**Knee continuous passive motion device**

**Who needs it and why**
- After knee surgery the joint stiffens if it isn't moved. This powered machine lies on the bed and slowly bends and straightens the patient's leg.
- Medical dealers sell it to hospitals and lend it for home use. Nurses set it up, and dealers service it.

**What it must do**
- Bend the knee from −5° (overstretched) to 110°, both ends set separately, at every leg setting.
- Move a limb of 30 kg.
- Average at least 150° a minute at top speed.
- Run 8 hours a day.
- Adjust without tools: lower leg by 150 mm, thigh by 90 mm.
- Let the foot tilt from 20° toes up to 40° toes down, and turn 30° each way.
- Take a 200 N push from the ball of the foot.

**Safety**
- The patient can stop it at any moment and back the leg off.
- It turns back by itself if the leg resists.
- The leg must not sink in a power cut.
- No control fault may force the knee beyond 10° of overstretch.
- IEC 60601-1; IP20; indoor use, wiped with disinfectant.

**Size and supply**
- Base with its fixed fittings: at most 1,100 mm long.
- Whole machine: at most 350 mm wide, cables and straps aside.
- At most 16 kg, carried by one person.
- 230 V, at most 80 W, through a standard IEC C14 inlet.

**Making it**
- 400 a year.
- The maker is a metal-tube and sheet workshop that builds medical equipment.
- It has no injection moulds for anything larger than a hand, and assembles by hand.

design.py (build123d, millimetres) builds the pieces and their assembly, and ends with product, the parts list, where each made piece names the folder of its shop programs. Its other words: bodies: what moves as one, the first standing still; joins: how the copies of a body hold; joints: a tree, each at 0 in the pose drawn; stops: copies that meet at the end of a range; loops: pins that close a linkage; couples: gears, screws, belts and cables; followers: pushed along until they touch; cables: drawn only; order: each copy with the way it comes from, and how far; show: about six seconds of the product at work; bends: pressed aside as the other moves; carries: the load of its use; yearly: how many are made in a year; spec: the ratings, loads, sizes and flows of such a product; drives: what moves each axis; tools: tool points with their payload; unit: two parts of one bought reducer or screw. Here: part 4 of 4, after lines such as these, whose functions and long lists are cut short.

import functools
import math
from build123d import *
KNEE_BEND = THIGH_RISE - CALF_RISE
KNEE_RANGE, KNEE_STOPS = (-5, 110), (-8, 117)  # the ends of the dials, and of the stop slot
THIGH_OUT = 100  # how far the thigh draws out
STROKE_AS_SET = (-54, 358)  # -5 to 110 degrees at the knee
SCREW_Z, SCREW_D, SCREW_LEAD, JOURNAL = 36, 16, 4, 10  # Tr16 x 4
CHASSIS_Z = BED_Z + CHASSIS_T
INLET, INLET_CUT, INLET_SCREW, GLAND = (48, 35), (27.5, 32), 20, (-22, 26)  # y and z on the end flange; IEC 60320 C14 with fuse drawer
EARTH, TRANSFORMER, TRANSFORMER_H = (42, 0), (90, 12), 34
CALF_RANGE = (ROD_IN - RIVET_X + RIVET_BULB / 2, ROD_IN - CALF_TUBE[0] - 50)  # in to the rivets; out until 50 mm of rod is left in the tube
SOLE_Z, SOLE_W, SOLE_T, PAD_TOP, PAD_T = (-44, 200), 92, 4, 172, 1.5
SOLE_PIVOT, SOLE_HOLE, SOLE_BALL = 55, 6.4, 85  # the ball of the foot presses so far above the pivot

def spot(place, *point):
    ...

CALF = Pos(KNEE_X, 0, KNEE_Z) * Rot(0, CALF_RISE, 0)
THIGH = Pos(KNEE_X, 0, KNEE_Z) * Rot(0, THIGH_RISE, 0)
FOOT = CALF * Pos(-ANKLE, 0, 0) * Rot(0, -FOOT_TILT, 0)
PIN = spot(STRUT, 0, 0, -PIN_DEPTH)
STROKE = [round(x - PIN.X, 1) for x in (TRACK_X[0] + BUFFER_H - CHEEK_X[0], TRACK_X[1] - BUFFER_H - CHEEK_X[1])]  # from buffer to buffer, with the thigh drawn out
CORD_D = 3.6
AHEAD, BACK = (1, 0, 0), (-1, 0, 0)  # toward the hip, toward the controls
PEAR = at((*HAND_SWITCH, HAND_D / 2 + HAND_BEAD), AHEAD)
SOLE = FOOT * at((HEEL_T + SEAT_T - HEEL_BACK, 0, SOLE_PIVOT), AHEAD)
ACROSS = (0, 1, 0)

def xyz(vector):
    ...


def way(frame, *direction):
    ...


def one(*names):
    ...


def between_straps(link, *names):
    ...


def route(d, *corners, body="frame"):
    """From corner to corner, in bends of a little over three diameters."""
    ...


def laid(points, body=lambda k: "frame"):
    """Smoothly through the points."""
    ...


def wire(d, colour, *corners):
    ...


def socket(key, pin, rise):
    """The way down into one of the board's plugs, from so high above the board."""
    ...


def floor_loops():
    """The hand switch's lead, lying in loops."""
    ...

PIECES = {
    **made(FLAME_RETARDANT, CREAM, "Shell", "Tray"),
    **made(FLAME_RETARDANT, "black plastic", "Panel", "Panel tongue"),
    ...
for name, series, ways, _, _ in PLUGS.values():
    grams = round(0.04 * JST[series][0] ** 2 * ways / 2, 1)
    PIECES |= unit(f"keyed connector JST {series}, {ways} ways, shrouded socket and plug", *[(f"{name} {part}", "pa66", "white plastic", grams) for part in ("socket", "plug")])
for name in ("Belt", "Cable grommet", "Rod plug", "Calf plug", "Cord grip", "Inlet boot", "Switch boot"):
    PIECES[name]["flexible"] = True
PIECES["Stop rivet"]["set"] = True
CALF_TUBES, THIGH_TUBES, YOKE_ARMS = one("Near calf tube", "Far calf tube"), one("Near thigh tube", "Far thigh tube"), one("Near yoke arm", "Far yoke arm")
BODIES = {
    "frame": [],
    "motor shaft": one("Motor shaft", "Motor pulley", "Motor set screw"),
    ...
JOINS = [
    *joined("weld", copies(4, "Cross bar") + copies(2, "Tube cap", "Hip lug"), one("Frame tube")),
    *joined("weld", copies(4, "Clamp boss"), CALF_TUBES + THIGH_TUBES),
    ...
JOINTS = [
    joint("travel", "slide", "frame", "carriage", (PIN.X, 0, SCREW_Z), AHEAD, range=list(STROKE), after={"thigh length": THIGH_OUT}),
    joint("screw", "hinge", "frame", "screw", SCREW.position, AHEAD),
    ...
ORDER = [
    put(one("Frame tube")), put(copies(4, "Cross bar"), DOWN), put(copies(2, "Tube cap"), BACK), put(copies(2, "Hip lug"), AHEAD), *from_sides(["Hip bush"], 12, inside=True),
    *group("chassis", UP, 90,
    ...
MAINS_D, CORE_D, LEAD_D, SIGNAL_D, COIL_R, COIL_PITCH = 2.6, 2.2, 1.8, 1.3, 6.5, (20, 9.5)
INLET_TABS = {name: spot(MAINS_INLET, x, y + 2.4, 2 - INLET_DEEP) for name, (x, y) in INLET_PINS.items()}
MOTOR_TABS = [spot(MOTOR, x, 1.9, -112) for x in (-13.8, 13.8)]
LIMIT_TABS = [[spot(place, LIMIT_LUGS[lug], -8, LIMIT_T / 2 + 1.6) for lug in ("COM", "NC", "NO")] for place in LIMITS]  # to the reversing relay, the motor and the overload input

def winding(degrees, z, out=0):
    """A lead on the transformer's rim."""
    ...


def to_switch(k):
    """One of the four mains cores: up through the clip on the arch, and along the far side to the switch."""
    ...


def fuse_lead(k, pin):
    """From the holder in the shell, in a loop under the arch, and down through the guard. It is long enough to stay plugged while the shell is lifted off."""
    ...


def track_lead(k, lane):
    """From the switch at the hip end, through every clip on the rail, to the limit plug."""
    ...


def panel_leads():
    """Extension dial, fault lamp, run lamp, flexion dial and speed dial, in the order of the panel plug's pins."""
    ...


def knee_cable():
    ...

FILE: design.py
def hand_cable():
    outside = laid([spot(PEAR, 0, 0, -36), spot(PEAR, 0, -1, -50), *floor_loops(), (272, -140, 2), (230, -122, 2), (187, -120, 2), (73, -138, 2), (8, -128, 5), (-23, -102, 9), (-33, -70, 15), (-32, -44, 21), (-25, GLAND[0] - 4, GLAND[1] - 1)])
    return {"d": CORD_D, "finish": "black rubber", "through": outside + route(CORD_D, (-13, *GLAND), (32, *GLAND), (34, 6, 87), *socket("J6", 2.5, 24))}


# Mains, 230 V 0.35 A, in double-insulated cores with flag receptacles under boots, on the far side only: inlet with a fuse in each pole, two-pole switch, transformer;
#   earth to the chassis stud, and from the bare chassis through its screws to frame and arch.
# Motor rail, 24 V 2.8 A: transformer on J1, fuse in the end wall on J4, bridge and reservoir; run relay, switching transistor and reversing relay to the motor on J2, and back through the shunt.
# Logic rail, 12 V 0.1 A: regulator on the board; knee potentiometer on J5, dials and lamps on J7.
# The hand switch on J6 starts and stops the machine, and its break contact feeds the run relay's coil; each restart goes the other way, so the patient can back the leg off.
#   After a power cut the machine stays stopped.
# The changeover switches on J3 end the track: each opens a lead of the motor at its NC lug, and turns the travel round by its NO lug. Short of the track's ends, two guard comparators
#   drop the run relay if the motor drives the knee on past a dial; so do a jam (two overloads with no dial reached between them), crossed dials and an open lead of any angle potentiometer.
CABLES = [
    *[wire(MAINS_D, colour, INLET_TABS[name], INLET_TABS[name] + (0, 0, 30), *to_switch(k)) for k, (name, colour) in enumerate((("live", "brown"), ("neutral", "blue")))],
    *[wire(MAINS_D, colour, winding(angle, 30), winding(angle, 32, 24), (*to_switch(k)[0][:2], 55), *to_switch(k)[1:]) for k, colour, angle in ((2, "brown", 124), (3, "blue", 118))],
    wire(CORE_D, "green", INLET_TABS["earth"], INLET_TABS["earth"] + (0, 0, 19), (EARTH[0] + 4, 26, 62), (EARTH[0], 26, CHASSIS_Z + 2.5), (EARTH[0], EARTH[1] + 12, CHASSIS_Z + 2.5)),
    *[wire(CORE_D, "red", winding(angle, 30), winding(angle, 32, 12), (44, y, 89), *socket("J1", pin, 24.5)) for angle, y, pin in ((210, -12, 1), (195, -2, 3))],
    *[fuse_lead(k, pin) for k, pin in enumerate((1, 4))],
    *[wire(CORE_D, colour, tab, (tab.X, tab.Y, 70), (64, y, 68), (100, y, 89), *socket("J2", pin, 24.5)) for tab, colour, y, pin in zip(MOTOR_TABS, ("red", "black"), (-50, -45), (1, 2))],
    *[wire(LEAD_D, "white", tab, tab + (0, 0, 7.5), (174 + 2 * k, tab.Y, tab.Z + 7.5), (174 + 2 * k, 20 - 2 * k, 84), *socket("J3", 6 - k, 24)) for k, tab in enumerate(LIMIT_TABS[0])],
    *[track_lead(k, lane) for k, lane in enumerate((0, 2, 1))],
    *panel_leads(),
    knee_cable(),
    hand_cable(),
]

product = {
    "name": "Kinetec knee CPM machine",
    "yearly": 400,
    "pieces": PIECES,
    "bodies": BODIES,
    "joins": JOINS,
    "joints": JOINTS,
    "loops": [{"between": ["calf", "carriage"], "at": xyz(PIN), "axis": xyz(ACROSS)}],
    "couples": [
        {"follows": "screw", "drive": "travel", "ratio": -360 / SCREW_LEAD, "between": one("Lead screw", "Lead nut"), "unit": True},
        {"follows": "motor", "drive": "screw", "between": one("Motor pulley", "Screw pulley"), "belt": "Belt-1"},
        *[{"follows": f"roller {n}", "drive": "travel", "between": [f"Roller-{n}", f"Rail-{2 - n % 2}"], "friction": True} for n in (1, 2, 3, 4)],
    ],
    "followers": [{"joint": f"limit {n}", "between": [f"Limit lever-{n}", f"Post-{3 - n}"], "toward": -1} for n in (1, 2)],
    "stops": [*[{"joint": "travel", "at": end, "between": ["Post-1", f"Buffer-{n}"]} for n, end in enumerate(STROKE, 2)],
              {"joint": "knee", "at": KNEE_STOPS[0] - KNEE_BEND, "between": one("Stop peg", "Sensor plate")}, {"joint": "calf length", "at": CALF_RANGE[0], "between": one("Ankle rod", "Stop rivet")},
              {"joint": "thigh length", "at": THIGH_OUT, "between": ["Knob stud-3", "Near yoke arm-1"]}],
    "bends": [[f"Slot lip-{n}", f"Post-{(n + 1) // 2}"] for n in (1, 2, 3, 4)],
    # 0.8 N m through the 24:40 belt at 96% and the Tr16 x 4 screw at 35% give 700 N, and the board holds the current under that.
    # The force that turns the travel round follows the linkage: 600 N where a straight leg is lifted, 150 N at 55 degrees of flexion, 65 N at 110
    "drives": [{"joint": "travel", "by": one("Motor", "Motor shaft"), "rated": 600, "peak": 700, "speed": 14}],
    # A limb of 30 kg; it lies in the straps, which hand its weight to the tubes named here
    "tools": [{"on": THIGH_TUBES[0], "at": between_straps(THIGH, "Thigh strap", "Hip strap"), "payload_kg": 20}, {"on": CALF_TUBES[0], "at": between_straps(CALF, "Calf strap", "Knee strap"), "payload_kg": 7.4},
              {"on": "Heel bracket-1", "at": xyz(FOOT.position), "payload_kg": 2.6}],
    "carries": [{"on": THIGH_TUBES, "newtons": 196}, {"on": CALF_TUBES, "newtons": 73}, {"on": one("Heel bracket"), "newtons": 26}],
    "cables": CABLES,
    "order": ORDER,
    "show": [{"move": {"mains": 20, "flexion": 90, "hand switch": 3}, "seconds": 0.4}, {"move": {"hand switch": 0}, "seconds": 0.2},
             *[{"move": {"travel": to, "thigh length": 0}, "seconds": seconds} for to, seconds in ((STROKE_AS_SET[1], 2.4), (STROKE_AS_SET[0], 2.6), (0, 0.5))]],
    "spec": {"size": [980, None, None], "grams": 13000, "volts": 230, "watts": 80, "ip": 20,
             "loads": [{"on": "Foot plate-1", "newtons": 200, "way": way(FOOT, *BACK), "at": xyz(spot(SOLE, 0, SOLE_BALL, SOLE_T))}]},  # the patient pushes with the ball of the foot
}
